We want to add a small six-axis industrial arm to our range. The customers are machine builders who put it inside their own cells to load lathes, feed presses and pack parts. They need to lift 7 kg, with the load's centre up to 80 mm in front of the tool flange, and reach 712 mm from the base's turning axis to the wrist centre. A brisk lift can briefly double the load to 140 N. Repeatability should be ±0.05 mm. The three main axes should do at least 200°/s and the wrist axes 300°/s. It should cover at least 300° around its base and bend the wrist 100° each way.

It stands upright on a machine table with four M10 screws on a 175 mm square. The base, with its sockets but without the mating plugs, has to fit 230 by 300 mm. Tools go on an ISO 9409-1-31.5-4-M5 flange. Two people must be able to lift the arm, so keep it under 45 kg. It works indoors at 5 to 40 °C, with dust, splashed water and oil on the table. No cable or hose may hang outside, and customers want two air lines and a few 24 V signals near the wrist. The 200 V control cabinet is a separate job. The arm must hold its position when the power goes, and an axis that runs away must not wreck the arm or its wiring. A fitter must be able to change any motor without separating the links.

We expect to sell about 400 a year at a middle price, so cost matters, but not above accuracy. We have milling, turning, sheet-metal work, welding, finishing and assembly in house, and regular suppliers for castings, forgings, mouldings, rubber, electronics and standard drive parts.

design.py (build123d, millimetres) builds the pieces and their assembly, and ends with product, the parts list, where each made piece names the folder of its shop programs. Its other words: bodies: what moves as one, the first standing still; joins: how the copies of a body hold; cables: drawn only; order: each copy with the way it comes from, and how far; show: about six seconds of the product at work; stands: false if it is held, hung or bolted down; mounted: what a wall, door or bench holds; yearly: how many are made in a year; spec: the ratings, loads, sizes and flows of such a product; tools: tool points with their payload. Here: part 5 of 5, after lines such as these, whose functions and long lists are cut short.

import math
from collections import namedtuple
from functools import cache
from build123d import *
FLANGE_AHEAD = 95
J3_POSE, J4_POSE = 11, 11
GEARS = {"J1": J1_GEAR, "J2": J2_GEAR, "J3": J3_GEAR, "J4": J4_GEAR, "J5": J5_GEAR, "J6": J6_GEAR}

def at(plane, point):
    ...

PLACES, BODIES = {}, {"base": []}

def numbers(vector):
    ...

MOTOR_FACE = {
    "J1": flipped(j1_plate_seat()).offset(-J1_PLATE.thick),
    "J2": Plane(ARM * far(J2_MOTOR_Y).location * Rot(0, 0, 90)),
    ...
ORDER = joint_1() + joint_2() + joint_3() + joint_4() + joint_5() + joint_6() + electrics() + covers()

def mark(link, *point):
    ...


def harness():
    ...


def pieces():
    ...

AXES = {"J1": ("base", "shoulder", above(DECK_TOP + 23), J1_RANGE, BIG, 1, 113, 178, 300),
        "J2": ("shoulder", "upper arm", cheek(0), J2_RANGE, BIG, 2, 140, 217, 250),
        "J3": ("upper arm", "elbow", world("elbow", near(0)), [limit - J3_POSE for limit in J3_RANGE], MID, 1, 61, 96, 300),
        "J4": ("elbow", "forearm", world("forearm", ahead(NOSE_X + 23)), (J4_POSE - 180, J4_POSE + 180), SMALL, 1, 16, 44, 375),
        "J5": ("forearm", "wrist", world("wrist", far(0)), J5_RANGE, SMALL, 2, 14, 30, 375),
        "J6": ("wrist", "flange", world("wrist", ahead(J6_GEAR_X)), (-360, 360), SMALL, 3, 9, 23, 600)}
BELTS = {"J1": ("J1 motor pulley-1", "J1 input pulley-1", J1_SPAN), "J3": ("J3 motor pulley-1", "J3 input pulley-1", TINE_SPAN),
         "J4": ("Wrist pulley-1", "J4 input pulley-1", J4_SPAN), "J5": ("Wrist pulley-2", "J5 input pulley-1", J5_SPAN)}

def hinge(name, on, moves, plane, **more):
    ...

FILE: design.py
def mechanism():
    joints, couples, drives = [], [], []
    for joint, (on, moves, axis, travel, m, n, rated, peak, speed) in AXES.items():
        face, carrier, g = MOTOR_FACE[joint], moves if joint == "J2" else on, GEARS[joint]
        joints += [hinge(joint, on, moves, axis, range=list(travel)), hinge(f"{joint} motor", carrier, f"{joint} rotor", face)]
        sense = round(face.z_dir.dot(axis.z_dir)) * (1 if joint == "J2" else -1)
        couples.append({"follows": f"{joint} input" if joint in BELTS else f"{joint} motor", "drive": joint, "ratio": sense * g.ratio, "between": [f"{joint} wave generator-1", f"{joint} reducer output-1"], "unit": True})
        if joint in BELTS:
            small, large, span = BELTS[joint]
            joints.append(hinge(f"{joint} input", on, f"{joint} input", at(face, (-span, 0))))
            couples.append({"follows": f"{joint} motor", "drive": f"{joint} input", "between": [small, large], "belt": f"{joint} belt-1"})
        drives.append({"joint": joint, "by": [f"Motor {m.watts} W stator-{n}", f"Motor {m.watts} W rotor-{n}"], "rated": rated, "peak": peak, "speed": speed, "brake": True})
    return {"joints": joints, "couples": couples, "drives": drives}


product = {
    "name": "Six-axis industrial robot arm, 7 kg, 712 mm",
    "yearly": 400,
    "pieces": pieces(),
    "bodies": BODIES,
    # The lip seals' rubber rims are 0.3 over their bores, and the cell holders' pins go through the board; neither is drawn
    "joins": [["J1 lip seal-1", "Base-1", "press"], ["J4 lip seal-1", "Forearm-1", "press"], ["J2 hub liner-1", "J2 hollow hub-1", "glue"],
              *([f"Dowel-{k}", "Shoulder-1" if k in (3, 4) else "Upper arm-1", "press"] for k in range(1, 7)), ["J5 stop pin-1", "Forearm-1", "press"],
              ["Bearing 6821 outer ring-1", "Upper arm-1", "press"], ["Bearing 6810 outer ring-1", "Elbow housing-1", "press"], ["Bearing 6807 outer ring-1", "Wrist body-1", "press"],
              ["Stop pin-1", "Shoulder-1", "press"], ["Stop pin-2", "Upper arm-1", "press"], ["J3 buffer-1", "Stop pin-2", "glue"], ["J1 stop slider-1", "Base-1", "rests"],
              *([f"{pad}-{k}", f"{holder}-1", "glue"] for pad, holder in (("J1 buffer", "J1 stop slider"), ("J2 stop pad", "J2 motor adapter"), ("J5 stop pad", "Wrist body")) for k in (1, 2)),
              ["Cable tie-1", "Motor 100 W brake-1", "tie"], ["Cable tie-2", "Motor 100 W brake-3", "tie"],
              *(["Connector tie-1", tied, "tie"] for tied in ("J3 harness carrier-1", "Harness connector-1", "Signal connector-1", "Air coupling-1", "Air coupling-2")),
              *([f"Cell holder-{k}", "Encoder board-1", "solder"] for k in (1, 2)), *([f"Lithium cell-{k}", f"Cell holder-{k}", "snap"] for k in (1, 2))],
    **mechanism(),
    "tools": [{"on": "Tool flange-1", "at": numbers(mark("wrist", FLANGE_AHEAD, 0, 0)[1]), "payload_kg": 7}],
    # Rails. All come from the cabinet, which holds the fuses, the six amplifiers, the brake outputs and the two-channel stop that cuts them
    #   Motor phases, 200 V: power socket, orange cables. J1 and J2 4.4 A (13 A peak), J3 2.5 A (7.5 A peak), J4 to J6 1 A (3 A peak).
    #   The phases of J1 and J2 have cores of 0.75 mm2 and two contacts each.
    #   Brakes, 24 V, 0.25 to 0.45 A each: one output and one pair of cores an axis, in the same orange cable; they close without power.
    #   Encoders, 5 V, 0.1 A each, with one RS-485 pair an axis: signal socket, encoder board, green cables.
    #   Turn counts, 3.6 V, 0.3 mA in all: two cells on the encoder board, one pair of cores in each green cable.
    #   User lines, 24 V 2 A: signal socket, grey cable, socket on the forearm. Air, 6 bar: two blue tubes.
    #   Earth: yellow cores from the power socket to screws on panel, base, shoulder and arm, and from a screw on the arm's carrier to screws on elbow, forearm and wrist.
    #   Covers, lids and plates have it through their screws, on masked seats.
    "cables": harness(),
    "order": ORDER,
    "show": [{"move": {"J1": -60, "J2": 45, "J3": -30, "J4": J4_POSE, "J5": 64}, "seconds": 1.3},
             {"move": {"J6": 180}, "seconds": 0.6},
             {"move": {"J2": -10, "J3": 15, "J5": 40}, "seconds": 0.8},
             {"move": {"J1": 115, "J4": 100, "J5": -50}, "seconds": 1.4},
             {"move": {"J2": 55, "J3": -5, "J4": J4_POSE, "J5": 51, "J6": -180}, "seconds": 1.1},
             {"move": {"J1": 0, "J2": 0, "J3": 0, "J4": 0, "J5": 0, "J6": 0}, "seconds": 1.3}],
    "stands": False,
    "mounted": ["Base-1"],
    "spec": {"grams": 33500, "volts": 200, "mates": [["Tool flange-1", "PCD 31.5"], ["Base-1", "holes 175"]],
             "loads": [{"on": "Tool flange-1", "newtons": 140, "way": [0, 0, -1]}]},  # the payload at 2 g
}
